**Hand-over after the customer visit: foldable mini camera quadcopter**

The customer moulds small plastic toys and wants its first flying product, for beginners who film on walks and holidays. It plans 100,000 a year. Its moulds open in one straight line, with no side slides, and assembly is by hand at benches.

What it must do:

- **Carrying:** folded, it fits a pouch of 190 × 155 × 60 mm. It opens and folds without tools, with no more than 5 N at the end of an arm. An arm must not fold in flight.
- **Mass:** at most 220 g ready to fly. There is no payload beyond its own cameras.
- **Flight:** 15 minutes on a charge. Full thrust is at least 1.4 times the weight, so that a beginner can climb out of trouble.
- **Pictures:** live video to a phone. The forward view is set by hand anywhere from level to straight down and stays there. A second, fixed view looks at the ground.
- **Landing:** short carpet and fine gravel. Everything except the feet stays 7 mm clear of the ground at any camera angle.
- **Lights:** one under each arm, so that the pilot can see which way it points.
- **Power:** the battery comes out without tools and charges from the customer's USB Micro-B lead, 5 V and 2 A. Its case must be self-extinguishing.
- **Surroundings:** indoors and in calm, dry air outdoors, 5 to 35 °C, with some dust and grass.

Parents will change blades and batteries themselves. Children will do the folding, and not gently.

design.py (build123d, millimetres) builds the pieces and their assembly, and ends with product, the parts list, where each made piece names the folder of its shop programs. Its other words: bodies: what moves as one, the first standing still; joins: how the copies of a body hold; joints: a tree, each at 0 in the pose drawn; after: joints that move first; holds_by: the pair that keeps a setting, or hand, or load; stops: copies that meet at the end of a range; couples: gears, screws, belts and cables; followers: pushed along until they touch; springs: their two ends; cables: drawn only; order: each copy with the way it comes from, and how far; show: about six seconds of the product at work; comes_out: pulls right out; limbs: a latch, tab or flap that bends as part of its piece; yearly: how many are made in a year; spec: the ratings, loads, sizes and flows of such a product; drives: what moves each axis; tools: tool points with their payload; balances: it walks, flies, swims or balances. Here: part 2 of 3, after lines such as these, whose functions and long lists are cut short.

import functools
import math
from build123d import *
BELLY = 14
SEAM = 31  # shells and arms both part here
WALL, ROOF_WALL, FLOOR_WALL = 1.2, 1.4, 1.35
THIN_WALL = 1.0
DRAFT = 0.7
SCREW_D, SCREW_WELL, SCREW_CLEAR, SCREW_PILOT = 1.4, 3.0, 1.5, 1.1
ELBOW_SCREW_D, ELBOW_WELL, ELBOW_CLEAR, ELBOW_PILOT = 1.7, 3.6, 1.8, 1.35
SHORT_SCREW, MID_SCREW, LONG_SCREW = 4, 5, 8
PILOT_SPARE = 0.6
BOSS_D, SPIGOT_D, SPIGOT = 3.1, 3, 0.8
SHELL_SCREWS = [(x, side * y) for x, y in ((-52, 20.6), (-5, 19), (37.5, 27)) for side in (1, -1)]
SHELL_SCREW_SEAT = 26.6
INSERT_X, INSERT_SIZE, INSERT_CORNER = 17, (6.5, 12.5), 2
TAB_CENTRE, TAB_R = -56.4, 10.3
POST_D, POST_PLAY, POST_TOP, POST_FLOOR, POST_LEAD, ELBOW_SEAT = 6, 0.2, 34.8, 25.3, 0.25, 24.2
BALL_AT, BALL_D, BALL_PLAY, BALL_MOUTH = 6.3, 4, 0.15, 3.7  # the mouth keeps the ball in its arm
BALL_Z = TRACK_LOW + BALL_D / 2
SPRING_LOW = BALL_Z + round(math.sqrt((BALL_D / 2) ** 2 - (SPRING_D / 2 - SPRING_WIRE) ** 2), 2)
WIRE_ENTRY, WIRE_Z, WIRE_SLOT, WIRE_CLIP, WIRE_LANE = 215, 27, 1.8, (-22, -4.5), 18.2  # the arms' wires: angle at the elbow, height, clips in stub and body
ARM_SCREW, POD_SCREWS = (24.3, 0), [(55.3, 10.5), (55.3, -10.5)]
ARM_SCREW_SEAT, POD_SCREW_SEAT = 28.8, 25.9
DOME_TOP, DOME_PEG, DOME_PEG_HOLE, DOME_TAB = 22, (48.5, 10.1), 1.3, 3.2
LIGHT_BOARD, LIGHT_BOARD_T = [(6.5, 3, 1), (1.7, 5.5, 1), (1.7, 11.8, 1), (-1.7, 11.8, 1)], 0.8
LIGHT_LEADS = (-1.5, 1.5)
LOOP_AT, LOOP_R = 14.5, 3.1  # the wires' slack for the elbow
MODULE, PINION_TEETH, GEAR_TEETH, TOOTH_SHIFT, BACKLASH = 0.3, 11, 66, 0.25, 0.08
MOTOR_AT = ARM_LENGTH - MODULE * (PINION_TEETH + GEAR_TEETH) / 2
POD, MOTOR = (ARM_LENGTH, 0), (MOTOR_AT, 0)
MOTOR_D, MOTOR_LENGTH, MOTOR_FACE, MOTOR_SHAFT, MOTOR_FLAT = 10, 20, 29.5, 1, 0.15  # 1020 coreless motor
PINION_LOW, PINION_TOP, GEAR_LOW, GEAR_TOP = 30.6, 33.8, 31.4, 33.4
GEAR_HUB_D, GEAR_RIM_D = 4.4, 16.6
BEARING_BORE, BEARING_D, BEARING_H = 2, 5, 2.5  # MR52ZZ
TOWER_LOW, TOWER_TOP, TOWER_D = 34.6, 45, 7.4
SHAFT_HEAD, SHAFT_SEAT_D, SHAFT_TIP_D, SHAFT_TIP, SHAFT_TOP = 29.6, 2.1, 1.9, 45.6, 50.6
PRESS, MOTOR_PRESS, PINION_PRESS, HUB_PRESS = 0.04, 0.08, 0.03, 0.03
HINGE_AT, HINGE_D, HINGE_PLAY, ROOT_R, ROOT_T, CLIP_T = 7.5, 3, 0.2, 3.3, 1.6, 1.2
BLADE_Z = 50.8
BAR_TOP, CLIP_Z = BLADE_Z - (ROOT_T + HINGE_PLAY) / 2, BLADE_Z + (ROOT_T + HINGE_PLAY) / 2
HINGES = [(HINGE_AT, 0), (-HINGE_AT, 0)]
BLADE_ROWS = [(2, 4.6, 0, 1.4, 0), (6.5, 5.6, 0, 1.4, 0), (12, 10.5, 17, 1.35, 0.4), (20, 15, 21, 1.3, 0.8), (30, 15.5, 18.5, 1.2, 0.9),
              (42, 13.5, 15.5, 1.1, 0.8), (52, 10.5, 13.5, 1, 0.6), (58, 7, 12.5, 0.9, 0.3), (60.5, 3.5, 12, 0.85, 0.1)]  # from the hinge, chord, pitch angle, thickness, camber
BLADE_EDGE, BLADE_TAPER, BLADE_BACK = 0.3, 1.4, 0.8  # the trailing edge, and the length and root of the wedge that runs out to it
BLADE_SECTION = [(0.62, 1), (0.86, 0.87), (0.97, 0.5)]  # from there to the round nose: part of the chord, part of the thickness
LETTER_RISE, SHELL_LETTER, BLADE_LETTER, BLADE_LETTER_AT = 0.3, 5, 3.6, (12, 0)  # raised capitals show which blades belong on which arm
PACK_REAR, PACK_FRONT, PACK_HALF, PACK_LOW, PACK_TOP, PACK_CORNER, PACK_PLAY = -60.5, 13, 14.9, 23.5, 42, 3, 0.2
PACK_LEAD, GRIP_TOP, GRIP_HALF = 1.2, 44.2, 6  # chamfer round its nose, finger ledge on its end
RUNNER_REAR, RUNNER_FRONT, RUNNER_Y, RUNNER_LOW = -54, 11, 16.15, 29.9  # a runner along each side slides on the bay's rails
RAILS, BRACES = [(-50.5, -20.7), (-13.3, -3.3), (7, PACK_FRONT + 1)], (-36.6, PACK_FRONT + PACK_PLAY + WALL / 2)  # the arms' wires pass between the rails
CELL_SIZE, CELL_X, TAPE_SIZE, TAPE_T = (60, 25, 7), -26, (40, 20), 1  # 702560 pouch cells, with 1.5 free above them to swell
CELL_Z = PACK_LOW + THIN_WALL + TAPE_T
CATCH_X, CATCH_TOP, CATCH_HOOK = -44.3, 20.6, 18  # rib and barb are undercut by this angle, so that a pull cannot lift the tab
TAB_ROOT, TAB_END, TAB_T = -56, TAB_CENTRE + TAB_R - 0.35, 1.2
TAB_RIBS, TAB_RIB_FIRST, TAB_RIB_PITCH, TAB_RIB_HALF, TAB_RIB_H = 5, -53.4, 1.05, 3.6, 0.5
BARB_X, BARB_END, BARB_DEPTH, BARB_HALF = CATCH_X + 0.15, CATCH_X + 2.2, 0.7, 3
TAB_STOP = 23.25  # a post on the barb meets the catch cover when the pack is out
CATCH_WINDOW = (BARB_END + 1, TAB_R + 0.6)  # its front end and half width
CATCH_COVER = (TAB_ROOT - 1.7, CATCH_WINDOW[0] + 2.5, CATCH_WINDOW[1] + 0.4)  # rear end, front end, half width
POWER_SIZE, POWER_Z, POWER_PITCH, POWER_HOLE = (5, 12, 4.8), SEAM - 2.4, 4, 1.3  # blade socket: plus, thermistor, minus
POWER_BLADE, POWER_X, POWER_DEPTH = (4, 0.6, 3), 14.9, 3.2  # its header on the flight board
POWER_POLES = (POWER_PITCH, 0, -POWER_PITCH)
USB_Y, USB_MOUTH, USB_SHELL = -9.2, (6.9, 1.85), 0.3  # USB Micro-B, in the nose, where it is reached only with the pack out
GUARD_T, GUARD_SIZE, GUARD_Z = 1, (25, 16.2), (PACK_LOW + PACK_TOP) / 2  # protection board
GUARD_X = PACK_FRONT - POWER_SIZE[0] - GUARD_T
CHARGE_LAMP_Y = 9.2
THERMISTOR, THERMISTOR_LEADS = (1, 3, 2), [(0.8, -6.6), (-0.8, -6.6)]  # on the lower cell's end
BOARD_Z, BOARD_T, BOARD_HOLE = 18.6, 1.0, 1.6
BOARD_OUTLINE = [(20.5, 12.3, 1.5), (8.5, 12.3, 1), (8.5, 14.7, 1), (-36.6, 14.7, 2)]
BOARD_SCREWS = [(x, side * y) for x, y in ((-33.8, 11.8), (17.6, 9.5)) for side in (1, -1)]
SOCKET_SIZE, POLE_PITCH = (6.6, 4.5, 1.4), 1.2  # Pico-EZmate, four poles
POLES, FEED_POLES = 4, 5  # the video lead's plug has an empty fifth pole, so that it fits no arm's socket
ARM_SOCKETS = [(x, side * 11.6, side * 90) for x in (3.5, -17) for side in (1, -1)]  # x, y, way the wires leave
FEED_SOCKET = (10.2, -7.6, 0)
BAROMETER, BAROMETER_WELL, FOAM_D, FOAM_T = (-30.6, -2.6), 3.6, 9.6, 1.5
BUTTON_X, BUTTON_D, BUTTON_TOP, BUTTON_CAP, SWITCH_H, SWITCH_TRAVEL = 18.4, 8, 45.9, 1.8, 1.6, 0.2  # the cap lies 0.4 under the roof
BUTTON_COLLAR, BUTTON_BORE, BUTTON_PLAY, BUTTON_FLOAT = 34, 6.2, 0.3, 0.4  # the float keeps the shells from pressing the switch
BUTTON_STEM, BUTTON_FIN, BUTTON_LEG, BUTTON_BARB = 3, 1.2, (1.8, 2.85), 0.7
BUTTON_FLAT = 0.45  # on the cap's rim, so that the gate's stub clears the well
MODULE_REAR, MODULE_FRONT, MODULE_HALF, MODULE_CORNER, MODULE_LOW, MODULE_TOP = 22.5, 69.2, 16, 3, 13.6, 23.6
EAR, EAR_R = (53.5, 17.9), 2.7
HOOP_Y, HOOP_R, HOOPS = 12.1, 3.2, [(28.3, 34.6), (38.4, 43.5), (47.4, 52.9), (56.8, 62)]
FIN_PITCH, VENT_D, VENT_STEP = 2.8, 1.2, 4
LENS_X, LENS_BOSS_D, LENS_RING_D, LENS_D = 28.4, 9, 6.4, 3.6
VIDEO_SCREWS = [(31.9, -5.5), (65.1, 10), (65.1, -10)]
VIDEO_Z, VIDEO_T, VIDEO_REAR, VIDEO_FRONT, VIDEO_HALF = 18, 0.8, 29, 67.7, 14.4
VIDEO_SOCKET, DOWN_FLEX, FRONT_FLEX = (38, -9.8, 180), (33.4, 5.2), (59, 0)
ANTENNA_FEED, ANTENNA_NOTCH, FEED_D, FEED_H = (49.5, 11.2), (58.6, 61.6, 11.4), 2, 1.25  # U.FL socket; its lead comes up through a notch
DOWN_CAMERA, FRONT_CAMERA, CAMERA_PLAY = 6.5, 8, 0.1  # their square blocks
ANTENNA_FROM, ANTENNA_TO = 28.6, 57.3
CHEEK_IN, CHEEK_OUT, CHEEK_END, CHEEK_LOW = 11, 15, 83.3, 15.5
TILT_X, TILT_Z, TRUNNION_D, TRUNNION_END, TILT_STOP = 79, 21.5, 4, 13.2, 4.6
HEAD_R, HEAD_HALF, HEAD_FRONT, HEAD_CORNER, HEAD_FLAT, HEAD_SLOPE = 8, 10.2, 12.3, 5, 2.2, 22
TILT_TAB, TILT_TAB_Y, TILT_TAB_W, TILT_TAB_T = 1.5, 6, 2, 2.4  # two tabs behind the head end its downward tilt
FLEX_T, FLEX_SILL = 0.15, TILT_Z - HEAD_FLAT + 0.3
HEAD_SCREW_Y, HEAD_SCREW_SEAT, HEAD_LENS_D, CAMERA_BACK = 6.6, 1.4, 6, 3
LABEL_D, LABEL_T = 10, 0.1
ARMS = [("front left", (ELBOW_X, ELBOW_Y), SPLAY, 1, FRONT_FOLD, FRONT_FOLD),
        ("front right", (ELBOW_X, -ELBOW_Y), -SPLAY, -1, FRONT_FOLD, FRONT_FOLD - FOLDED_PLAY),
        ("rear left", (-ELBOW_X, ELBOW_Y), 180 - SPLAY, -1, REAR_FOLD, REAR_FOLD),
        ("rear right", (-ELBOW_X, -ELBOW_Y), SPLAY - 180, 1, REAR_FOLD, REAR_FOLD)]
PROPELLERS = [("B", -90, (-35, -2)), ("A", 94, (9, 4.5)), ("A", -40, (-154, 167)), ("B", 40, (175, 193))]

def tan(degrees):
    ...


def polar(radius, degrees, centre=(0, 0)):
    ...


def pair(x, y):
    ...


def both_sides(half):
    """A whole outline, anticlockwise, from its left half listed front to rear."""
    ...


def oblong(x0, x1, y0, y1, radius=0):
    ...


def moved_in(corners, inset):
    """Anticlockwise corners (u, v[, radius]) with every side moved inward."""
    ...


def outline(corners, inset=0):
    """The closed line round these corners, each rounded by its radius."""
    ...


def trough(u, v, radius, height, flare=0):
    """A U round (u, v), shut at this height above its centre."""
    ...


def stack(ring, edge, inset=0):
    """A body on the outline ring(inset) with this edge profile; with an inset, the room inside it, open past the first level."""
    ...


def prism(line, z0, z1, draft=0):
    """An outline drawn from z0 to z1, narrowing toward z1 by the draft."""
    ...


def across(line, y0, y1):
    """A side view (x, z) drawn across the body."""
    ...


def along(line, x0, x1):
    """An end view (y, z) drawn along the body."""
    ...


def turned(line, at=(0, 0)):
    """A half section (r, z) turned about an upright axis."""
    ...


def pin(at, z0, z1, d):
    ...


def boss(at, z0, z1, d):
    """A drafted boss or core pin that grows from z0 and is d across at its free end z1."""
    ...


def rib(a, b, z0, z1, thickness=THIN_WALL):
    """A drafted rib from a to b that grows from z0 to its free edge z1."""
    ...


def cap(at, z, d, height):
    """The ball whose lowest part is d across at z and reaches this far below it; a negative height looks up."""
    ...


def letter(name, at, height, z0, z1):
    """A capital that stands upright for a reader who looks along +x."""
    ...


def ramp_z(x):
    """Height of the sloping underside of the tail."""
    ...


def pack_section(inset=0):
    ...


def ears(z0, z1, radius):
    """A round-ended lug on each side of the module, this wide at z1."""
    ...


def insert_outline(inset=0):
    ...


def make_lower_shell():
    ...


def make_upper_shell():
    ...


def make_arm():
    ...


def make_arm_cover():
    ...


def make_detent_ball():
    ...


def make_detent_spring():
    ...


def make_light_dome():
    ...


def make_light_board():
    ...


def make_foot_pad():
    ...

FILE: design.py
# ---------------------------------------------------------------- belly module and camera head

def module_body(inset=0):
    plan = [(MODULE_FRONT, MODULE_HALF, 0), (MODULE_REAR, MODULE_HALF, MODULE_CORNER), (MODULE_REAR, -MODULE_HALF, MODULE_CORNER), (MODULE_FRONT, -MODULE_HALF, 0)]
    top = MODULE_TOP + bool(inset)
    tray = prism(outline(plan, inset), top, MODULE_LOW + inset, DRAFT)
    side = outline([(CHEEK_END + 0.3, top + 2), (MODULE_FRONT - 4, top + 2), (MODULE_FRONT - 4, CHEEK_LOW), (CHEEK_END, CHEEK_LOW, 6)], inset)
    cheeks = []
    for way in (1, -1):
        y0, y1 = sorted((way * CHEEK_IN, way * CHEEK_OUT))
        end = outline([(y1, top + 2 * inset), (y0, top + 2 * inset), (y0 + 0.1, CHEEK_LOW - 0.01, 1.2), (y1 - 0.1, CHEEK_LOW - 0.01, 1.2)], inset)
        cheeks.append(across(side, y0 - 1, y1 + 1) & along(end, MODULE_FRONT - 3, CHEEK_END + 1))
    troughs = [along(trough(y, MODULE_LOW, HOOP_R - inset, THIN_WALL / 2 + inset), HOOPS[0][0] - inset, HOOPS[-1][1] - inset) for _, y in pair(0, HOOP_Y)]
    return tray.fuse(*cheeks, *troughs)


def ear_wells(grow=0):
    return [boss(at, MODULE_LOW - 1, MODULE_TOP - WALL + grow, SCREW_WELL - 0.2 + 2 * grow) for at in pair(*EAR)]


def make_module_housing():
    floor = MODULE_LOW + THIN_WALL / 2
    with BuildPart() as room:
        add(module_body(THIN_WALL))
        add([boss(at, floor, VIDEO_Z, BOSS_D) for at in VIDEO_SCREWS], mode=Mode.SUBTRACT)
        # Two ribs that square the downward camera
        seat = (DOWN_CAMERA + CAMERA_PLAY) / 2
        add([rib(*pair(LENS_X + way * (seat + t / 2), 2.5), floor, MODULE_LOW + 2.6, t) for way, t in ((1, THIN_WALL), (-1, 1.9))], mode=Mode.SUBTRACT)
    with BuildPart() as housing:
        add(module_body())
        add(ears(MODULE_TOP, MODULE_LOW + 0.2, EAR_R - 0.12))
        add(turned(outline([(0, MODULE_LOW - 1.8), (LENS_RING_D / 2, MODULE_LOW - 1.8, 0.3), (LENS_RING_D / 2 + 0.1, MODULE_LOW - 0.8), (LENS_BOSS_D / 2, MODULE_LOW - 0.8, 0.3),
                            (LENS_BOSS_D / 2 + 0.1, floor), (0, floor)]), (LENS_X, 0)))
        add(room.part, mode=Mode.SUBTRACT)
        add([*ear_wells(), *(pin(at, MODULE_LOW, SEAM, SCREW_CLEAR) for at in pair(*EAR))], mode=Mode.SUBTRACT)
        # Seat and window of the downward camera
        add([pin((LENS_X, 0), MODULE_LOW - 0.8, VIDEO_Z - 2, LENS_D + 1.2), pin((LENS_X, 0), MODULE_LOW - 2, MODULE_LOW, LENS_D)], mode=Mode.SUBTRACT)
        # Fins, vents, and the windows between the antenna's hoops
        with BuildSketch(Plane.XY.offset(floor)):
            for row, start in ((0.5, 34.6), (1.5, 33.6), (2.5, MODULE_REAR + 0.8)):
                with Locations(*pair((start + MODULE_FRONT - 0.2) / 2, row * FIN_PITCH)):
                    Rectangle(MODULE_FRONT - 0.2 - start, 0.8)
        extrude(amount=-THIN_WALL / 2 - 0.6)
        with BuildSketch(Plane.XY.offset(MODULE_LOW - HOOP_R - 1)):
            with Locations(*[(37.5 - row % 2 * VENT_STEP / 2 + VENT_STEP * k, row * FIN_PITCH) for row in range(-2, 3) for k in range(7)]):
                Circle(VENT_D / 2)
            with Locations(*pair(HOOPS[0][0] - 1.6, HOOP_Y)):
                Rectangle(3.2, 2 * (HOOP_R - THIN_WALL))
        extrude(amount=HOOP_R + THIN_WALL + 1.5, mode=Mode.SUBTRACT)
        with BuildSketch(Plane.XY.offset(MODULE_LOW)):
            for (_, start), (end, _) in zip(HOOPS, HOOPS[1:]):
                with Locations(*pair((start + end) / 2, HOOP_Y)):
                    Rectangle(end - start, 2 * HOOP_R + 0.2)
        extrude(amount=-HOOP_R - 1, mode=Mode.SUBTRACT)
        add([cut for at in VIDEO_SCREWS for cut in (pin(at, MODULE_LOW, VIDEO_Z + 1, SCREW_PILOT), pin(at, MODULE_LOW - 0.3, MODULE_LOW + 0.4, 2))], mode=Mode.SUBTRACT)
        # Trunnion seats and the notch for the camera's flex
        add(module_notches(), mode=Mode.SUBTRACT)
    return housing.part


def module_notches():
    seat = trough(TILT_X, TILT_Z, TRUNNION_D / 2 + 0.1, 3, 4)
    return [across(seat, -CHEEK_IN - 1.6, CHEEK_IN + 1.6), prism(outline(oblong(MODULE_FRONT - 2, MODULE_FRONT + 3, -3.7, 3.7)), MODULE_TOP + 1, FLEX_SILL, 2)]


def head_body(inset=0):
    """The lower half of the camera head, about its tilt axis."""
    radius, past = HEAD_R - inset, bool(inset)
    chin = moved_in([(-HEAD_R, 5), (-HEAD_R, -HEAD_R), (HEAD_FLAT, -HEAD_R), (HEAD_FRONT + 2, -HEAD_R + (HEAD_FRONT + 2 - HEAD_FLAT) * tan(HEAD_SLOPE)), (HEAD_FRONT + 2, 5)], inset)
    side = Wire([Edge.make_three_point_arc((-radius, 0), polar(radius, 225), (0, -radius)),
                 *Wire.make_polygon([(0, -radius), chin[2][:2], chin[3][:2], (chin[3][0], 2), (-radius, 2), (-radius, 0)], close=False).edges()])
    plan = outline(both_sides([(HEAD_FRONT, HEAD_HALF, HEAD_CORNER), (-HEAD_R - 2, HEAD_HALF, 0)]), inset)
    return across(side, -HEAD_HALF - 1, HEAD_HALF + 1) & prism(plan, past, -HEAD_R - 1, DRAFT)


def head_openings():
    """Half of the lens window, and the slot for the flex."""
    return [Solid.make_cylinder(HEAD_LENS_D / 2 + 0.05, 3, Plane((HEAD_FRONT - 2, 0, 0), z_dir=(1, 0, 0))), prism(outline(oblong(-HEAD_R - 1, -HEAD_R + 2.5, -3.3, 3.3)), 1, -2.5, 2)]


def trunnion_halves():
    return [Solid.make_cylinder(TRUNNION_D / 2, TRUNNION_END - HEAD_HALF + 0.6, Plane((0, y, 0), z_dir=(0, y, 0))) & pin((0, y), -5, 0, 12) for _, y in pair(0, HEAD_HALF - 0.6)]


def head_half(boss_d):
    """What both halves of the head share: shell, screw bosses, camera seat and half of each trunnion."""
    with BuildPart() as room:
        add(head_body(WALL))
        add([boss(at, -HEAD_R, 0, boss_d) for at in pair(0, HEAD_SCREW_Y)], mode=Mode.SUBTRACT)
        add([rib((0, y * 1.15), (0, y * 1.5), -HEAD_R, 0, 2) for _, y in pair(0, HEAD_SCREW_Y)], mode=Mode.SUBTRACT)
        add(rib(*pair(CAMERA_BACK - WALL / 2 - 0.1, 3), -HEAD_R, -1.5, WALL), mode=Mode.SUBTRACT)
        # A forked rib squares the camera's block
        seat = (FRONT_CAMERA + CAMERA_PLAY) / 2
        notch = [(seat, 0.03 - seat), (seat + 0.03, -1.2), (seat + 0.6, -0.4)]
        add(rib(*pair(CAMERA_BACK + 2, HEAD_HALF), -HEAD_R, -0.6) - along(outline([*notch, *((-y, z) for y, z in reversed(notch))]), 0, HEAD_FRONT), mode=Mode.SUBTRACT)
    with BuildPart() as half:
        add([head_body(), *trunnion_halves()])
        add([room.part, *head_openings()], mode=Mode.SUBTRACT)
    return half.part


def make_head_lower():
    with BuildPart() as half:
        add(head_half(BOSS_D))
        add([boss(at, -0.5, SPIGOT / 2, SPIGOT_D) for at in pair(0, HEAD_SCREW_Y)])
        add([boss(at, 1, HEAD_SCREW_SEAT - MID_SCREW - PILOT_SPARE, SCREW_PILOT - 0.05) for at in pair(0, HEAD_SCREW_Y)], mode=Mode.SUBTRACT)
    return half.part


def head_wells(grow=0):
    return [boss(at, -HEAD_R - 1, -HEAD_SCREW_SEAT + grow, SCREW_WELL - 0.15 + 2 * grow) for at in pair(0, HEAD_SCREW_Y)]


def make_head_upper():
    """Lies like the lower half, and is turned over onto it."""
    with BuildPart() as half:
        add(head_half(SCREW_WELL + 1.8))
        add([prism(outline(oblong(-HEAD_R - TILT_TAB, -HEAD_R + 0.8, y - TILT_TAB_W / 2, y + TILT_TAB_W / 2)), 0, -TILT_TAB_T, DRAFT) for _, y in pair(0, TILT_TAB_Y)])
        add([*head_wells(), *(cut for at in pair(0, HEAD_SCREW_Y) for cut in (pin(at, -3, 1, SCREW_CLEAR), pin(at, -SPIGOT / 2, 1, BOSS_D + 0.1)))], mode=Mode.SUBTRACT)
    return half.part


def make_label():
    with BuildPart() as label:
        with BuildSketch():
            Circle(LABEL_D / 2)
        extrude(amount=LABEL_T)
    return label.part


def make_belly_insert():
    with BuildPart() as insert:
        add([prism(insert_outline(), FLOOR_WALL, 0), prism(insert_outline(-0.7), FLOOR_WALL, FLOOR_WALL + 0.9)])
        add(prism(insert_outline(THIN_WALL), THIN_WALL, FLOOR_WALL + 1), mode=Mode.SUBTRACT)
    return insert.part


# ---------------------------------------------------------------- battery

def pack_body(inset=0):
    """The pack under and over its seam, chamfered round the nose."""
    plan = both_sides([(PACK_FRONT, PACK_HALF + 3, 0), (PACK_REAR + 1.8, PACK_HALF + 3, 0), (PACK_REAR, 10.5, 0)])
    ends = [stack(functools.partial(outline, plan), [(0, SEAM), (0.25, z)], inset) for z in (PACK_LOW - 3, PACK_TOP + 3)]
    corner = PACK_FRONT - PACK_LEAD - 0.15 - inset * tan(22.5)
    tube = Solid.make_loft([Plane.YZ.offset(x) * pack_section(inset + more) for x, more in ((PACK_REAR - 1, 0), (corner, 0), (corner + 1.5, 1.5))], ruled=True)
    return [tube & end for end in ends]


def nose_windows():
    """Notches at the seam for the blade socket, the charging socket and its lamp."""
    usb_width, usb_height = (size / 2 + USB_SHELL + 0.15 for size in reversed(USB_MOUTH))
    notches = ((0, POWER_SIZE[1] / 2 + 0.15, POWER_Z - POWER_SIZE[2] / 2 - 0.15, SEAM + 0.15), (USB_Y, usb_width, GUARD_Z - usb_height, GUARD_Z + usb_height), (CHARGE_LAMP_Y, 0.6, SEAM - 0.6, SEAM + 0.6))
    return [along(outline([(y + w + 0.06, SEAM), (y + w, top), (y - w, top), (y - w - 0.06, SEAM), (y - w, low), (y + w, low)]), PACK_FRONT - 1.5, PACK_FRONT + 1) for y, w, low, top in notches]


def tab_z(x):
    """Height of the thumb tab's underside."""
    return PACK_LOW - (x - TAB_ROOT) * (PACK_LOW - ramp_z(TAB_END)) / (TAB_END - TAB_ROOT)


def guard_ribs(z0, z1):
    """A slot on each side for the protection board."""
    return [rib((x, side * 11.3), (x, side * 14.3), z0, z1) for x in (GUARD_X - 0.62, GUARD_X + GUARD_T + 0.62) for side in (1, -1)]


def runners():
    """Their noses slope in from the side and up from below."""
    inner = PACK_HALF - THIN_WALL / 2
    side = across(outline([(RUNNER_REAR, SEAM), (RUNNER_REAR, RUNNER_LOW), (RUNNER_FRONT - 2, RUNNER_LOW), (RUNNER_FRONT, SEAM - 0.5), (RUNNER_FRONT, SEAM)]), -RUNNER_Y - 1, RUNNER_Y + 1)
    plan = [(RUNNER_REAR - 1, inner), (RUNNER_FRONT, inner), (RUNNER_FRONT - 3, RUNNER_Y), (RUNNER_REAR - 1, RUNNER_Y)]
    return [side & prism(outline([(x, way * y) for x, y in plan]), SEAM, RUNNER_LOW - 1) for way in (1, -1)]


def make_battery_tray():
    step, over = CATCH_TOP + 0.2, TAB_T / math.cos(math.atan2(PACK_LOW - tab_z(TAB_END), TAB_END - TAB_ROOT))
    with BuildPart() as room:
        add(pack_body(THIN_WALL)[0])
        add(guard_ribs(PACK_LOW, SEAM - 0.3), mode=Mode.SUBTRACT)
        add([rib((PACK_REAR + 0.6, y), (PACK_REAR + 2.4, y), PACK_LOW, SEAM - 0.3) for _, y in pair(0, 1.2)], mode=Mode.SUBTRACT)
    with BuildPart() as tray:
        add([pack_body()[0], *runners()])
        add([room.part, *nose_windows(), catch_window()], mode=Mode.SUBTRACT)
        # Thumb tab: a half-round cantilever with saw-tooth ribs, which carries the barb and its stop
        pad = outline([(TAB_ROOT - 0.6, PACK_LOW + THIN_WALL), (TAB_ROOT - 0.6, PACK_LOW), (TAB_ROOT, PACK_LOW), (TAB_END + 1, tab_z(TAB_END + 1)), (TAB_END + 1, tab_z(TAB_END + 1) + over),
                       (TAB_ROOT + 0.3, PACK_LOW + THIN_WALL)])
        riser = outline([(TAB_END - 1.5, tab_z(TAB_END - 1.5) + 0.5), (TAB_END + 1, tab_z(TAB_END + 1) + 0.5), (TAB_END + 1, step + 0.5), (TAB_END - 1.5, step + 0.5)])
        add(across(pad, -TAB_R, TAB_R).fuse(across(riser, -BARB_HALF, BARB_HALF)) & pin((TAB_CENTRE, 0), BELLY, SEAM, 2 * (TAB_END - TAB_CENTRE)))
        barb = [(TAB_END - 1.5, step), (BARB_X, step), (BARB_X, CATCH_TOP), (BARB_X - BARB_DEPTH * tan(CATCH_HOOK), CATCH_TOP - BARB_DEPTH), (BARB_X + 0.3, CATCH_TOP - BARB_DEPTH),
                (BARB_END, step + 0.4), (BARB_END, step + THIN_WALL), (TAB_END - 1.5, step + THIN_WALL)]
        add([across(outline(barb), -BARB_HALF, BARB_HALF), rib(*pair(BARB_END - 0.8, 2), step + 0.5, TAB_STOP)])
        add([across(outline([(x - 0.5, tab_z(x - 0.5) + 0.3), (x - 0.45, tab_z(x - 0.45) - 0.1), (x + 0.05, tab_z(x) - TAB_RIB_H), (x + 0.25, tab_z(x) - TAB_RIB_H - 0.1), (x + 0.28, tab_z(x + 0.28) + 0.3)]), -TAB_RIB_HALF, TAB_RIB_HALF)
             for x in (TAB_RIB_FIRST + TAB_RIB_PITCH * k for k in range(TAB_RIBS))])
    return tray.part


def catch_window():
    return prism(outline(oblong(TAB_ROOT, CATCH_WINDOW[0], -CATCH_WINDOW[1], CATCH_WINDOW[1])), PACK_LOW - 1, PACK_LOW + THIN_WALL + 0.2)


def make_catch_cover():
    """Closes the tray's floor between the catch and the cells."""
    rear, front, half = CATCH_COVER
    with BuildPart() as cover:
        with BuildSketch():
            RectangleRounded(front - rear, 2 * half, 1)
        extrude(amount=TAPE_T)
    return cover.part


def make_battery_lid():
    tongue = GUARD_X + GUARD_T + 1.95  # with one at the rear, they locate it on the tray for welding, clear of the cells
    with BuildPart() as room:
        add(pack_body(THIN_WALL)[1])
        add([rib((tongue - 0.3, side * 12.3), (tongue - 0.3, side * 14.3), PACK_TOP, SEAM, 2) for side in (1, -1)], mode=Mode.SUBTRACT)
        add(rib((PACK_REAR + 0.6, 0), (PACK_REAR + 2.5, 0), PACK_TOP, SEAM, 1.4), mode=Mode.SUBTRACT)
        add(guard_ribs(PACK_TOP, SEAM + 1), mode=Mode.SUBTRACT)
    with BuildPart() as lid:
        add(pack_body()[1])
        add([room.part, *nose_windows()], mode=Mode.SUBTRACT)
        add([rib((tongue, side * 12.35), (tongue, side * (PACK_HALF - THIN_WALL - 0.12)), SEAM + 0.5, SEAM - 1.5, 1.2) for side in (1, -1)])
        add(rib((PACK_REAR + THIN_WALL + 0.15, 0), (PACK_REAR + 2.4, 0), SEAM + 0.5, SEAM - 1.5, 1.2))
        # Finger ledge opposite the thumb tab: the pack is pinched between them and drawn out
        add(rib(*pair(PACK_REAR + 1, GRIP_HALF), PACK_TOP - 0.5, GRIP_TOP, WALL))
    return lid.part


def make_cell():
    with BuildPart() as cell:
        Box(*CELL_SIZE, align=(Align.CENTER, Align.CENTER, Align.MIN))
        fillet(cell.edges().filter_by(Axis.X), 1.5)
    return cell.part


def make_cell_tape():
    with BuildPart() as tape:
        with BuildSketch():
            RectangleRounded(*TAPE_SIZE, 2)
        extrude(amount=TAPE_T)
    return tape.part


def make_thermistor():
    with BuildPart() as part:
        Box(*THERMISTOR, align=(Align.MIN, Align.CENTER, Align.CENTER))
        fillet(part.edges().filter_by(Axis.X), 0.8)
    return part.part


def make_protection_board():
    with BuildPart() as board:
        with BuildSketch():
            RectangleRounded(*GUARD_SIZE, 2.5)
        extrude(amount=GUARD_T)
    return board.part


def make_battery_socket():
    """Three slots, each with a lead-in, whose twin springs grip a blade from both sides; it stands on its board at x = 0."""
    depth, half, high = POWER_SIZE[0], POWER_BLADE[1] / 2, POWER_SIZE[2] / 2 - 0.45
    slot = [(0.5, -half), (depth - 0.8, -half), (depth + 0.1, -half - 0.7), (depth + 0.1, half + 0.7), (depth - 0.8, half), (0.5, half)]
    with BuildPart() as socket:
        Box(*POWER_SIZE, align=(Align.MIN, Align.CENTER, Align.CENTER))
        with Locations(*[(0, y) for y in POWER_POLES]):
            add(prism(outline(slot), -high, high), mode=Mode.SUBTRACT)
    return socket.part


def make_battery_header():
    """A housing that stands on the flight board on three soldered tails, with three upright blades that point to the rear."""
    reach, thickness, height = POWER_BLADE
    middle, face = POWER_Z - BOARD_Z - BOARD_T, -POWER_DEPTH / 2
    side = [(face, height / 2), (face - reach + 0.6, height / 2), (face - reach, height / 2 - 0.6), (face - reach, 0.6 - height / 2), (face - reach + 0.6, -height / 2), (face, -height / 2)]
    with BuildPart() as header:
        Box(POWER_DEPTH, POWER_SIZE[1], middle + POWER_SIZE[2] / 2, align=(Align.CENTER, Align.CENTER, Align.MIN))
        with Locations(*[(0, y) for y in POWER_POLES]):
            add([Pos(0, 0, middle) * across(outline(side), -thickness / 2, thickness / 2), prism(outline(oblong(-0.5, 0.5, -thickness / 2, thickness / 2)), 0, -BOARD_T - 1)])
    return header.part


def make_charge_socket():
    """USB Micro-B, upright on its board at x = 0, with its long side along z."""
    wide, high = USB_MOUTH[0] / 2, USB_MOUTH[1] / 2
    mouth = [(high, wide), (-0.2, wide), (-high, wide - 0.75), (-high, 0.75 - wide), (-0.2, -wide), (high, -wide)]
    with BuildPart() as socket:
        add(along(outline(mouth, -USB_SHELL), 0, POWER_SIZE[0]))
        add(along(outline(mouth), POWER_SIZE[0] - 3.5, POWER_SIZE[0]), mode=Mode.SUBTRACT)
        add(along(outline(oblong(0, 0.6, -2.5, 2.5)), 1, POWER_SIZE[0] - 0.8))
    return socket.part


# ---------------------------------------------------------------- drive and propeller

def gear_outline(teeth, shift, addendum):
    """Involute teeth of 20 degrees; the first points along +x."""
    pitch = MODULE * teeth / 2
    base, root, tip = pitch * math.cos(math.radians(20)), pitch - MODULE * (1.25 - shift), pitch + MODULE * (addendum + shift)

    def half(radius):
        roll = math.acos(min(base / radius, 1))
        return math.degrees((math.pi / 2 + 2 * shift * tan(20) - BACKLASH / 2 / MODULE) / teeth + tan(20) - math.radians(20) - math.tan(roll) + roll)

    flank, edges = (root, (max(root, base) + tip) / 2, tip), []
    for k in range(teeth):
        here, following = 360 * k / teeth, 360 * (k + 1) / teeth
        up, down = [polar(r, here - half(r)) for r in flank], [polar(r, here + half(r)) for r in reversed(flank)]
        edges += [Edge.make_three_point_arc(*up), Edge.make_line(up[-1], down[0]), Edge.make_three_point_arc(*down), Edge.make_line(down[-1], polar(root, following - half(root)))]
    return Wire(edges)


def shaft_flat(low):
    return prism(outline(oblong(MOTOR_SHAFT / 2 - MOTOR_FLAT, 0.7, -0.5, 0.5)), low, PINION_TOP)


def make_pinion():
    with BuildPart() as pinion:
        extrude(Face(Pos(0, 0, PINION_LOW) * gear_outline(PINION_TEETH, TOOTH_SHIFT, 0.95)), amount=PINION_TOP - PINION_LOW, dir=(0, 0, 1))
        add(pin((0, 0), PINION_LOW, PINION_TOP, MOTOR_SHAFT - PINION_PRESS), mode=Mode.SUBTRACT)
        chamfer(pinion.edges().filter_by(GeomType.CIRCLE).group_by(Axis.Z)[0].sort_by(SortBy.LENGTH)[-1], 0.2)
        add(shaft_flat(PINION_LOW + 0.4))
    return pinion.part


def make_main_gear():
    bore, hub, web = (SHAFT_SEAT_D - PRESS) / 2, GEAR_HUB_D / 2, (GEAR_LOW + 0.5, GEAR_TOP - 0.5)
    with BuildPart() as gear:
        extrude(Face(Pos(0, 0, GEAR_LOW) * gear_outline(GEAR_TEETH, -TOOTH_SHIFT, 0.9)), amount=GEAR_TOP - GEAR_LOW, dir=(0, 0, 1))
        add([pin((0, 0), GEAR_LOW, web[0], GEAR_RIM_D), pin((0, 0), web[1], GEAR_TOP, GEAR_RIM_D)], mode=Mode.SUBTRACT)
        add(turned(outline([(0, SHAFT_HEAD), (hub, SHAFT_HEAD), (hub + 0.1, web[0] + 0.5), (hub, TOWER_LOW - 0.5), (1.45, TOWER_LOW - 0.5), (1.45, TOWER_LOW), (0, TOWER_LOW)])))
        add(turned(outline([(0, SHAFT_HEAD), (bore + 0.3, SHAFT_HEAD), (bore, SHAFT_HEAD + 0.3), (bore, TOWER_LOW), (0, TOWER_LOW)])), mode=Mode.SUBTRACT)
        with Locations((0, 0, GEAR_TOP)), PolarLocations(5.3, 5):
            Hole(1.7)
    return gear.part


def shaft_section(journal=BEARING_BORE):
    """Half section (r, z) of the rotor shaft: head, gear seat, journal, hub seat."""
    seat, tip = SHAFT_SEAT_D / 2, SHAFT_TIP_D / 2
    return [(0, SHAFT_HEAD - 0.9), (1.4, SHAFT_HEAD - 0.9), (1.6, SHAFT_HEAD - 0.7), (1.6, SHAFT_HEAD), (seat, SHAFT_HEAD), (seat, TOWER_LOW - 0.5), (journal / 2, TOWER_LOW - 0.3),
            (journal / 2, TOWER_TOP), (tip, SHAFT_TIP - 0.3), (tip, SHAFT_TOP - 0.3), (tip - 0.2, SHAFT_TOP), (0, SHAFT_TOP)]


def make_rotor_shaft():
    with BuildPart() as shaft:
        with BuildSketch(Plane.XZ):
            Polygon(*shaft_section(), align=None)
        revolve(axis=Axis.Z)
    return shaft.part


def make_motor():
    with BuildPart() as motor:
        add(pin((0, 0), MOTOR_FACE - MOTOR_LENGTH, MOTOR_FACE, MOTOR_D))
        chamfer(motor.edges().filter_by(GeomType.CIRCLE), 0.3)
        add(pin((0, 0), MOTOR_FACE, MOTOR_FACE + 0.6, 3))
        add(pin((0, 0), MOTOR_FACE - MOTOR_LENGTH + 2, MOTOR_FACE + 1, MOTOR_SHAFT + 0.04), mode=Mode.SUBTRACT)
    return motor.part


def make_motor_shaft():
    with BuildPart() as shaft:
        add(pin((0, 0), MOTOR_FACE - MOTOR_LENGTH + 2, PINION_TOP, MOTOR_SHAFT))
        add(shaft_flat(PINION_LOW), mode=Mode.SUBTRACT)
    return shaft.part


def ring(inner, outer, height):
    with BuildPart() as part:
        with BuildSketch():
            Circle(outer / 2)
            Circle(inner / 2, mode=Mode.SUBTRACT)
        extrude(amount=height)
    return part.part


def make_bearing_outer_ring():
    return ring(3.1, BEARING_D, BEARING_H)


def make_bearing_inner_ring():
    return ring(BEARING_BORE, 3, BEARING_H)


def make_propeller_hub():
    bore = (SHAFT_TIP_D - HUB_PRESS) / 2
    with BuildPart() as hub:
        with BuildSketch(Plane.XY.offset(BAR_TOP)):
            SlotCenterToCenter(2 * HINGE_AT, 2 * ROOT_R - 0.6)
        extrude(amount=-1.4, taper=3)
        add(turned(outline([(0, TOWER_TOP + 0.1), (1.45, TOWER_TOP + 0.1), (1.45, TOWER_TOP + 0.5), (2.1, TOWER_TOP + 0.5), (2.4, BAR_TOP - 1), (2.3, CLIP_Z), (0, CLIP_Z)])))
        add([pin(at, BAR_TOP, CLIP_Z, HINGE_D) for at in HINGES])
        add(turned(outline([(0, TOWER_TOP), (bore + 0.3, TOWER_TOP), (bore, TOWER_TOP + 0.4), (bore, SHAFT_TOP), (0, SHAFT_TOP)])), mode=Mode.SUBTRACT)
        add([pin(at, TOWER_TOP, CLIP_Z, SCREW_PILOT) for at in HINGES], mode=Mode.SUBTRACT)
    return hub.part


def make_blade_clip():
    with BuildPart() as clip:
        with BuildSketch():
            SlotCenterToCenter(2 * HINGE_AT, 2 * ROOT_R - 0.6)
        extrude(amount=CLIP_T, taper=8)
        with Locations(*HINGES):
            Hole(SCREW_CLEAR / 2)
    return clip.part


def blade_chord(row, hand):
    """Trailing edge, crown and leading edge of the mean line at one row; hand 1 turns anticlockwise seen from above."""
    x, chord, pitch, _, camber = row
    return [Vector(x, hand * y, z) for y, z in (polar(-chord / 2, pitch), polar(camber, pitch + 90, polar(chord / 12, pitch)), polar(chord / 2, pitch))]


def blade_section(row, hand):
    """A cambered aerofoil with a round nose and a fine trailing edge."""
    mean = Edge.make_spline(blade_chord(row, hand), parameters=[0, 7, 12])
    stations = [(0, BLADE_EDGE), (BLADE_TAPER / row[1], BLADE_BACK), *((at, part * row[3]) for at, part in BLADE_SECTION)]
    upper, lower = ([mean.position_at(at) + Vector(0, 0, way * t / 2 / abs(mean.tangent_at(at).Y)) for at, t in stations] for way in (1, -1))
    steps = [math.sqrt(1 - at) for at, _ in stations[1:]]
    skin = Edge.make_spline([*upper[1:], mean.position_at(1), *reversed(lower[1:])], parameters=[*(-s for s in steps), 0, *reversed(steps)])
    return Wire([skin, *Wire.make_polygon([lower[1], lower[0], upper[0], upper[1]], close=False).edges()])


def blade(hand):
    vane = Solid.make_loft([blade_section(row, hand) for row in BLADE_ROWS])
    with BuildPart() as part:
        add(vane)
        Cylinder(ROOT_R, ROOT_T)
        Hole((HINGE_D + HINGE_PLAY) / 2)
        # Its letter follows the upper face
        add(letter("B" if hand > 0 else "A", BLADE_LETTER_AT, BLADE_LETTER, -4, 4) & Pos(0, 0, LETTER_RISE) * vane)
    return part.part


def make_blade_a():
    """Turns clockwise seen from above."""
    return blade(-1)


def make_blade_b():
    """The mirror image of blade A, but for its letter."""
    return blade(1)

# ---------------------------------------------------------------- boards, button and bought parts

def make_flight_board():
    with BuildPart() as board:
        with BuildSketch():
            add(Face(outline(both_sides(BOARD_OUTLINE))))
            with Locations(*BOARD_SCREWS):
                Circle(BOARD_HOLE / 2, mode=Mode.SUBTRACT)
            with Locations(*[(POWER_X, y) for y in POWER_POLES]):
                Circle(POWER_HOLE / 2, mode=Mode.SUBTRACT)
        extrude(amount=BOARD_T)
    return board.part


def make_video_board():
    start, end, floor = ANTENNA_NOTCH
    front_left, *rest = oblong(VIDEO_REAR, VIDEO_FRONT, -VIDEO_HALF, VIDEO_HALF, 1.5)
    with BuildPart() as board:
        with BuildSketch():
            add(Face(outline([front_left, (end, VIDEO_HALF, 0.5), (end, floor, 1), (start, floor, 1), (start, VIDEO_HALF, 0.5), *rest])))
            with Locations(*VIDEO_SCREWS):
                Circle(BOARD_HOLE / 2, mode=Mode.SUBTRACT)
        extrude(amount=VIDEO_T)
    return board.part


def make_barometer_ring():
    """Adhesive on both faces; the barometer stands free in its hole."""
    return ring(BAROMETER_WELL, FOAM_D, FOAM_T)


def make_barometer_foam():
    """Open cells without adhesive, on the ring and clear of the sensor's port."""
    with BuildPart() as foam:
        with BuildSketch():
            Circle(FOAM_D / 2)
        extrude(amount=FOAM_T)
    return foam.part


def make_power_button():
    """A domed cap on a stem; a fin and two legs guide it in its collar."""
    foot, under, catch = BOARD_Z + BOARD_T + SWITCH_H, BUTTON_TOP - BUTTON_CAP, BUTTON_COLLAR - BUTTON_FLOAT
    stem, guide, (inner, outer) = BUTTON_STEM / 2, (BUTTON_BORE - BUTTON_PLAY) / 2, BUTTON_LEG
    fin = [(stem - 0.2, SEAM - 0.2), (guide, catch), (guide, under + 0.5)]
    leg = [(inner, under + 0.5), (inner, catch - 1.8), (outer - 0.2, catch - 1.8), (outer + BUTTON_BARB, catch - 0.3), (outer + BUTTON_BARB, catch), (outer, catch), (outer, under + 0.5)]
    with BuildPart() as button:
        with BuildSketch(Plane.XZ):
            Polygon((0, under - 0.15), (BUTTON_D / 2, under), (BUTTON_D / 2, BUTTON_TOP - 0.6), (BUTTON_D / 2 - 0.4, BUTTON_TOP - 0.2), (0, BUTTON_TOP), align=None)
        revolve(axis=Axis.Z)
        split(bisect_by=Plane.XZ.offset(BUTTON_FLAT - BUTTON_D / 2), keep=Keep.TOP)
        add([pin((0, 0), foot, SEAM, BUTTON_STEM), across(outline([*fin, *((-x, z) for x, z in reversed(fin))]), -BUTTON_FIN / 2, BUTTON_FIN / 2)])
        add([along(outline([(way * y, z) for y, z in leg]), -1, 1) for way in (1, -1)])
    return button.part


def make_switch():
    with BuildPart() as switch:
        Box(3, 2.5, 1.2, align=(Align.CENTER, Align.CENTER, Align.MIN))
        add([pin((0, 0), 0.2, 0.9, 2), pin((0, 0), 0.2, 2, 1.55)], mode=Mode.SUBTRACT)
    return switch.part


def make_switch_plunger():
    with BuildPart() as plunger:
        add([pin((0, 0), 0.2 + SWITCH_TRAVEL, 0.9, 1.9), pin((0, 0), 0.9, SWITCH_H, 1.5)])
    return plunger.part


def pole_y(pole, poles):
    return POLE_PITCH * (pole - (poles - 1) / 2)


def plug_outline(poles):
    """Keyed by one cut corner; its wires leave along +x."""
    half = poles * POLE_PITCH / 2 + 0.2
    return outline([(2.5, half), (-1.4, half), (-1.4, 0.6 - half), (-0.8, -half), (2.5, -half)])


def socket_blades(poles, pinch=0):
    return [prism(outline(oblong(-0.6, 0.8, y - 0.15, y + 0.15), pinch), 0.2, 1.25) for y in (pole_y(pole, poles) for pole in range(poles))]


def lead_socket(poles):
    width, depth, height = SOCKET_SIZE
    width += (poles - POLES) * POLE_PITCH
    with BuildPart() as socket:
        add(prism(outline(oblong(2.5 - depth, 2.5, -width / 2, width / 2)), 0, height))
        add(prism(plug_outline(poles), 0.25, height), mode=Mode.SUBTRACT)
        add(socket_blades(poles))
    return socket.part


def lead_plug(poles):
    with BuildPart() as plug:
        add(prism(plug_outline(poles), 0.25, SOCKET_SIZE[2] + 0.15))
        add(socket_blades(poles, PRESS / 2), mode=Mode.SUBTRACT)
    return plug.part


def make_socket():
    return lead_socket(POLES)


def make_plug():
    return lead_plug(POLES)


def make_feed_socket():
    return lead_socket(FEED_POLES)


def make_feed_plug():
    return lead_plug(FEED_POLES)


def make_front_camera():
    """Sensor block and lens barrel, looking along +z."""
    with BuildPart() as camera:
        Box(FRONT_CAMERA, FRONT_CAMERA, 4, align=(Align.CENTER, Align.CENTER, Align.MIN))
        add(turned(outline([(0, 4), (HEAD_LENS_D / 2, 4), (HEAD_LENS_D / 2, 9.2), (2.4, 9.2), (1.4, 8.4), (0, 8.4)])))
        add(cap((0, 0), 8.4, 2.6, -0.5) & pin((0, 0), 8.3, 10, 4))
    return camera.part


def make_downward_camera():
    with BuildPart() as camera:
        Box(DOWN_CAMERA, DOWN_CAMERA, 2.2, align=(Align.CENTER, Align.CENTER, Align.MIN))
        add(turned(outline([(0, 0), (0, -2.2), (0.8, -2.2), (1.3, -2.6), (LENS_D / 2 - 0.1, -2.6), (LENS_D / 2 - 0.1, -1.7), (LENS_D / 2 + 0.5, -1.7), (LENS_D / 2 + 0.5, 0)])))
    return camera.part


def make_antenna():
    with BuildPart() as antenna:
        Cylinder(HOOP_R - THIN_WALL - 0.02, ANTENNA_TO - ANTENNA_FROM, align=(Align.CENTER, Align.CENTER, Align.MIN))
        fillet(antenna.edges().filter_by(GeomType.CIRCLE), 0.8)
    return antenna.part


def make_antenna_socket():
    with BuildPart() as socket:
        Box(2.6, 2.6, 0.35, align=(Align.CENTER, Align.CENTER, Align.MIN))
        add(pin((0, 0), 0, FEED_H, FEED_D))
    return socket.part


def make_antenna_plug():
    """Its lead leaves along +x."""
    with BuildPart() as plug:
        add([pin((0, 0), 0.4, 2.3, FEED_D + 0.8), prism(outline(oblong(0, 3.2, -0.7, 0.7)), 1.1, 2.3)])
        add(pin((0, 0), 0, FEED_H, FEED_D - PRESS / 2), mode=Mode.SUBTRACT)
    return plug.part


def make_friction_ring():
    with BuildPart() as part:
        Torus(TRUNNION_D / 2 + 0.5, 0.5)
    return part.part


@functools.cache
def tapping_screw(d, length):
    """Pan head with a cross recess; the shank points down from the face that bears."""
    head, high = 0.95 * d, 0.83 * d
    with BuildPart() as screw:
        with BuildSketch(Plane.XZ):
            Polygon((0, -length), (0.12 * d, -length), (d / 2, 0.8 * d - length), (d / 2, 0), (head, 0), (head, 0.5 * high), (0.68 * head, high), (0, high), align=None)
        revolve(axis=Axis.Z)
        with BuildSketch(Plane.XY.offset(high)):
            Rectangle(1.1 * d, 0.25 * d)
            Rectangle(0.25 * d, 1.1 * d)
        extrude(amount=-0.6 * high, mode=Mode.SUBTRACT)
    return screw.part


def make_shell_screw():
    return tapping_screw(SCREW_D, LONG_SCREW)


def make_elbow_screw():
    return tapping_screw(ELBOW_SCREW_D, LONG_SCREW)


def make_case_screw():
    return tapping_screw(SCREW_D, MID_SCREW)


def make_board_screw():
    return tapping_screw(SCREW_D, SHORT_SCREW)


# ---------------------------------------------------------------- places

ARM_PLACES = [Location(elbow, direction + way * folded) for _, elbow, direction, way, _, folded in ARMS]
ROTORS = [tuple((at * Pos(*POD)).position)[:2] for at in ARM_PLACES]
HUB_PLACES = [Location(centre, angle) for centre, (_, angle, _) in zip(ROTORS, PROPELLERS)]
BLADE_PLACES = [[Location((*polar(HINGE_AT, angle + 180 * k, centre), BLADE_Z), lie) for k, lie in enumerate(lies)] for centre, (_, angle, lies) in zip(ROTORS, PROPELLERS)]
SOCKET_PLACES = [*(Location((x, y, BOARD_Z + BOARD_T), way) for x, y, way in ARM_SOCKETS), Location((*VIDEO_SOCKET[:2], VIDEO_Z + VIDEO_T), VIDEO_SOCKET[2])]
FEED_PLACE = Location((*FEED_SOCKET[:2], BOARD_Z + BOARD_T), FEED_SOCKET[2])
CELL_END, THERMISTOR_Z = CELL_X + CELL_SIZE[0] / 2, CELL_Z + CELL_SIZE[2] - THERMISTOR[2]
TILT = Pos(TILT_X, 0, TILT_Z)
UPWARD = Rot(180, 0, 0)

if __name__ == "__main__":
    arm, cover, dome, light, pad = make_arm(), make_arm_cover(), make_light_dome(), make_light_board(), make_foot_pad()
    motor, motor_shaft, pinion, gear, shaft = make_motor(), make_motor_shaft(), make_pinion(), make_main_gear(), make_rotor_shaft()
    outer_ring, inner_ring, hub, clip = make_bearing_outer_ring(), make_bearing_inner_ring(), make_propeller_hub(), make_blade_clip()
    blade_a, blade_b, cell, socket, plug, friction_ring = make_blade_a(), make_blade_b(), make_cell(), make_socket(), make_plug(), make_friction_ring()
    detent_ball, detent_spring = make_detent_ball(), make_detent_spring()
    bearing_places = [at * Pos(*POD, z) for at in ARM_PLACES for z in (TOWER_LOW, TOWER_TOP - BEARING_H)]
    chin = TILT * Pos(HEAD_FLAT, 0, -HEAD_R) * Rot(0, -HEAD_SLOPE, 0)
    assembly = Compound(children=[
        Location() * make_lower_shell(),  # Lower shell-1
        Location() * make_upper_shell(),  # Upper shell-1
        Pos(INSERT_X, 0, BELLY) * make_belly_insert(),  # Belly insert-1
        Pos(0, 0, BOARD_Z) * make_flight_board(),  # Flight board-1
        Pos(*BAROMETER, BOARD_Z + BOARD_T) * make_barometer_ring(),  # Barometer ring-1
        Pos(*BAROMETER, BOARD_Z + BOARD_T + FOAM_T) * make_barometer_foam(),  # Barometer foam-1
        Pos(POWER_X, 0, BOARD_Z + BOARD_T) * make_battery_header(),  # Battery header-1
        *[at * socket for at in SOCKET_PLACES],  # Socket
        *[at * plug for at in SOCKET_PLACES],  # Plug
        FEED_PLACE * make_feed_socket(),  # Feed socket-1
        FEED_PLACE * make_feed_plug(),  # Feed plug-1
        Location((BUTTON_X, 0, BOARD_Z + BOARD_T), 90) * make_switch(),  # Switch-1
        Pos(BUTTON_X, 0, BOARD_Z + BOARD_T) * make_switch_plunger(),  # Switch plunger-1
        Pos(BUTTON_X, 0) * make_power_button(),  # Power button-1
        *[at * arm for at in ARM_PLACES],  # Arm
        *[at * cover for at in ARM_PLACES],  # Arm cover
        *[at * Pos(BALL_AT, 0, BALL_Z) * detent_ball for at in ARM_PLACES],  # Detent ball
        *[at * Pos(BALL_AT, 0, SPRING_LOW) * detent_spring for at in ARM_PLACES],  # Detent spring
        *[at * dome for at in ARM_PLACES],  # Light dome
        *[at * Pos(DOME_PEG[0], 0, DOME_TOP + LIGHT_BOARD_T) * UPWARD * light for at in ARM_PLACES],  # Light board
        *[at * Pos(*MOTOR) * pad for at in ARM_PLACES],  # Foot pad
        *[at * Pos(*MOTOR) * motor for at in ARM_PLACES],  # Motor
        *[at * Pos(*MOTOR) * motor_shaft for at in ARM_PLACES],  # Motor shaft
        *[at * Pos(*MOTOR) * pinion for at in ARM_PLACES],  # Pinion
        *[at * Location(POD, 180 / GEAR_TEETH) * gear for at in ARM_PLACES],  # Main gear
        *[at * shaft for at in HUB_PLACES],  # Rotor shaft
        *[at * outer_ring for at in bearing_places],  # Bearing outer ring
        *[at * inner_ring for at in bearing_places],  # Bearing inner ring
        *[at * hub for at in HUB_PLACES],  # Propeller hub
        *[at * Pos(0, 0, CLIP_Z) * clip for at in HUB_PLACES],  # Blade clip
        *[at * blade_a for places, (hand, *_) in zip(BLADE_PLACES, PROPELLERS) if hand == "A" for at in places],  # Blade A
        *[at * blade_b for places, (hand, *_) in zip(BLADE_PLACES, PROPELLERS) if hand == "B" for at in places],  # Blade B
        Location() * make_module_housing(),  # Module housing-1
        Pos(0, 0, VIDEO_Z) * make_video_board(),  # Video board-1
        Pos(LENS_X, 0, MODULE_LOW + THIN_WALL) * make_downward_camera(),  # Downward camera-1
        Pos(ANTENNA_FROM, HOOP_Y, MODULE_LOW) * Rot(0, 90, 0) * make_antenna(),  # Antenna-1
        Pos(*ANTENNA_FEED, VIDEO_Z + VIDEO_T) * make_antenna_socket(),  # Antenna socket-1
        Pos(*ANTENNA_FEED, VIDEO_Z + VIDEO_T) * make_antenna_plug(),  # Antenna plug-1
        TILT * make_head_lower(),  # Head lower-1
        TILT * UPWARD * make_head_upper(),  # Head upper-1
        TILT * Pos(CAMERA_BACK, 0) * Rot(0, 90, 0) * make_front_camera(),  # Front camera-1
        chin * Pos(LABEL_D / 2 + 0.4, 0, -LABEL_T) * make_label(),  # Label-1
        *[TILT * Pos(*at) * Rot(90, 0, 0) * friction_ring for at in pair(0, (HEAD_HALF + CHEEK_IN) / 2)],  # Friction ring
        Location() * make_battery_tray(),  # Battery tray-1
        Location() * make_battery_lid(),  # Battery lid-1
        Pos(sum(CATCH_COVER[:2]) / 2, 0, CELL_Z - TAPE_T) * make_catch_cover(),  # Catch cover-1
        Pos(CATCH_COVER[1] + 1 + TAPE_SIZE[0] / 2, 0, CELL_Z - TAPE_T) * make_cell_tape(),  # Cell tape-1
        *[Pos(CELL_X, 0, CELL_Z + k * CELL_SIZE[2]) * cell for k in range(2)],  # Cell
        Plane((GUARD_X + GUARD_T, 0, GUARD_Z), x_dir=(0, -1, 0), z_dir=(-1, 0, 0)).location * make_protection_board(),  # Protection board-1
        Pos(GUARD_X + GUARD_T, 0, POWER_Z) * make_battery_socket(),  # Battery socket-1
        Pos(GUARD_X + GUARD_T, USB_Y, GUARD_Z) * make_charge_socket(),  # Charge socket-1
        Pos(CELL_END, 0, THERMISTOR_Z) * make_thermistor(),  # Thermistor-1
        *[at * Pos(*spot, POD_SCREW_SEAT) * UPWARD * make_shell_screw() for at in ARM_PLACES for spot in POD_SCREWS],  # Shell screw
        *[Pos(*at, SHELL_SCREW_SEAT) * UPWARD * make_shell_screw() for at in SHELL_SCREWS],  # Shell screw
        *[at * Pos(0, 0, ELBOW_SEAT) * UPWARD * make_elbow_screw() for at in ARM_PLACES],  # Elbow screw
        *[at * Pos(*ARM_SCREW, ARM_SCREW_SEAT) * UPWARD * make_case_screw() for at in ARM_PLACES],  # Case screw
        *[TILT * Pos(*at, HEAD_SCREW_SEAT) * make_case_screw() for at in pair(0, HEAD_SCREW_Y)],  # Case screw
        *[Pos(*at, MODULE_TOP - WALL) * UPWARD * make_case_screw() for at in pair(*EAR)],  # Case screw
        *[at * Pos(*spot, CLIP_Z + CLIP_T) * make_board_screw() for at in HUB_PLACES for spot in HINGES],  # Board screw
        *[Pos(*at, BOARD_Z + BOARD_T) * make_board_screw() for at in BOARD_SCREWS],  # Board screw
        *[Pos(*at, VIDEO_Z + VIDEO_T) * make_board_screw() for at in VIDEO_SCREWS],  # Board screw
    ])


# ---------------------------------------------------------------- wiring

def point(place, x, y, z):
    return (place * Pos(x, y, z)).position


def headings(points):
    runs = [(b - a).normalized() for a, b in zip(points, points[1:])]
    return [runs[0], *((p + q).normalized() for p, q in zip(runs, runs[1:])), runs[-1]]


def lead(d, finish, *parts):
    """A cable through the points of each (body, points) in turn."""
    way = [(body, Vector(p)) for body, points in parts for p in points]
    return {"d": d, "finish": finish, "through": [[body, [round(v, 2) for v in p], [round(v, 3) for v in h]] for (body, p), h in zip(way, headings([p for _, p in way]))]}


def strand(points, u, v):
    """One wire of a bundle: u and v beside its middle line, without twist."""
    side, result = Vector(1, 0, 0), []
    for p, heading in zip(points, headings(points)):
        side = (side - heading * side.dot(heading)).normalized()
        result.append(p + side * u + heading.cross(side) * v)
    return result


def arm_loom(k):
    """Motor pair and light pair: from the plug out between the rails, through a clip in the body and one in the stub, over the hub, down by the post and through a slack loop in the arm."""
    name, elbow, direction, way, *_ = ARMS[k]
    side, front, stub, arm, plug = math.copysign(1, elbow[1]), elbow[0] > 0, Location(elbow, direction), ARM_PLACES[k], SOCKET_PLACES[k]
    x, ahead, (clip_u, clip_v) = ARM_SOCKETS[k][0], 1 if front else -1, WIRE_CLIP
    run = [(x + ahead * 1.2, WIRE_LANE + 0.5, 23.2), (x + ahead * 4.5, WIRE_LANE + 0.2, WIRE_Z - 0.8), *((BRACES[front] + ahead * dx, WIRE_LANE, WIRE_Z) for dx in (-2, 0, 2))]
    run += [(30, 20, WIRE_Z), (41, 22, WIRE_Z), (49, 25, WIRE_Z)] if front else [(-44.5, 20.5, WIRE_Z), (-48.5, 25, WIRE_Z)]
    fixed = [Vector(along_x, side * y, z) for along_x, y, z in run]
    fixed += [point(stub, u, way * v, z) for u, v, z in ((clip_u - 2, clip_v, WIRE_Z), (clip_u, clip_v, WIRE_Z), (clip_u + 2, clip_v, WIRE_Z + 0.2), (-16.8, -5.4, 29.8), (-14, -6.6, 34.2))]
    fixed += [point(stub, *polar(r, way * (WIRE_ENTRY - turn)), z) for r, turn, z in ((11.8, 0, 36.8), (7.8, 3, 37.1), (5.5, 14, 35))]
    loop = [*(polar(LOOP_R, a, (LOOP_AT, LOOP_R)) for a in (90, 45, 0, -45, -90)), *(polar(LOOP_R, a, (LOOP_AT, -LOOP_R)) for a in (135, 180, 225, 270))]
    moving = [point(arm, s, way * t, z) for s, t, z in ((3.4, 5, 31.6), (7, 5.7, 30.3), *((*at, 30.3) for at in loop), (20, -5.7, 30.3), (26, -5.6, 30.2))]
    # The gears reverse the turn: a clockwise motor, with red and blue leads, drives the anticlockwise B rotor
    colours = ("red", "blue") if PROPELLERS[k][0] == "B" else ("white", "black")
    looms = []
    for pole, (colour, u, v) in enumerate(zip((*colours, "yellow", "green"), (-0.45, -0.45, 0.45, 0.45), (-0.45, 0.45, -0.45, 0.45))):
        middle = strand([*fixed, *moving], u * side, v)
        start = [point(plug, reach, POLE_PITCH * (pole - 1.5), z) for reach, z in ((2.5, 0.9), (3.4, 0.9), (5.6, 1.7))]
        if pole < 2:
            down = arm * Location(MOTOR, -135 * way)
            end = [point(down, r, 1.1 * (pole - 0.5), z) for r, z in ((8, 29.5), (6.7, 27), (5.9, 22), (5.6, 15), (5.5, 9.3), (4.7, 6.6), (2.6, 5.6), (0.6, 6.6), (0, 8.6), (0, MOTOR_FACE - MOTOR_LENGTH))]
        else:
            hole, lane = LIGHT_LEADS[pole - 2], 0.7 * (pole - 2)
            end = [point(arm, s, t, z) for s, t, z in ((32.5, -way * 6.3, 30.2 + lane), (MOTOR_AT, -way * 6.65, 29.8 + lane), (41.5, -way * 6.2, 28.9 + lane), (45.5, hole - way * 3, 27.6), (DOME_PEG[0] - 0.4, hole - way * 0.3, 25.6),
                                                       (DOME_PEG[0], hole, 23.8), (DOME_PEG[0], hole, DOME_TOP + LIGHT_BOARD_T))]
        looms.append(lead(0.8 if pole < 2 else 0.6, f"{colour} plastic", ("frame", [*start, *middle[:len(fixed)]]), (f"{name} arm", [*middle[len(fixed):], *end])))
    return looms


def video_lead(pole, colour):
    """Plus, minus and two serial wires, past the battery's header and down through the roof of the module's bay; the loop lets the module out to be unplugged."""
    y, top = POLE_PITCH * (pole - 1.5), VIDEO_Z + VIDEO_T
    near, far, narrow = FEED_PLACE * Pos(0, pole_y(pole, FEED_POLES)), SOCKET_PLACES[4], 0.6 * y
    return lead(0.6, f"{colour} plastic", ("frame", [point(near, 2.5, 0, 0.9), point(near, 3.2, 0, 0.9), (15.6, -8.6 + narrow, 21.8), (18, -8.6 + narrow, 24.2), (21, -8 + narrow, 26.8), (26, y - 5, 30.6),
                                                     (33, y - 2, 33.4), (42, y, 33.8), (45, y, 30.8), (42, y, 27.8), (33, y - 0.3, 27.8), (28.4, y - 0.7, 26.8), (26.6, y - 1.2, 23.8), (27.6, y - 4, top + 2.8),
                                                     (30.8, y + VIDEO_SOCKET[1] + 1.2, top + 2), point(far, 3.6, -y, 0.9), point(far, 2.5, -y, 0.9)]))


def cell_lead(d, finish, start, land):
    """From (y, z) on the cells' end to a land of the protection board."""
    (y0, z0), (y1, z1) = start, (land[0], GUARD_Z + land[1])
    return lead(d, finish, ("battery", [(CELL_END, y0, z0), ((CELL_END + GUARD_X) / 2, (y0 + y1) / 2, (z0 + z1) / 2), (GUARD_X, y1, z1)]))


def copies(name, *numbers):
    return [f"{name}-{n}" for n in numbers]


def put(names, way=None, travel=0):
    return {"put": names, "from": way, "travel": travel} if way else {"put": names}


def blades_of(k):
    hand = PROPELLERS[k][0]
    first = 2 * sum(p[0] == hand for p in PROPELLERS[:k]) + 1
    return copies(f"Blade {hand}", first, first + 1)


def blade_out(k, j):
    """The swing that takes a folded blade to its flying place."""
    _, angle, lies = PROPELLERS[k]
    return (angle + 180 * j - lies[j] + 180) % 360 - 180
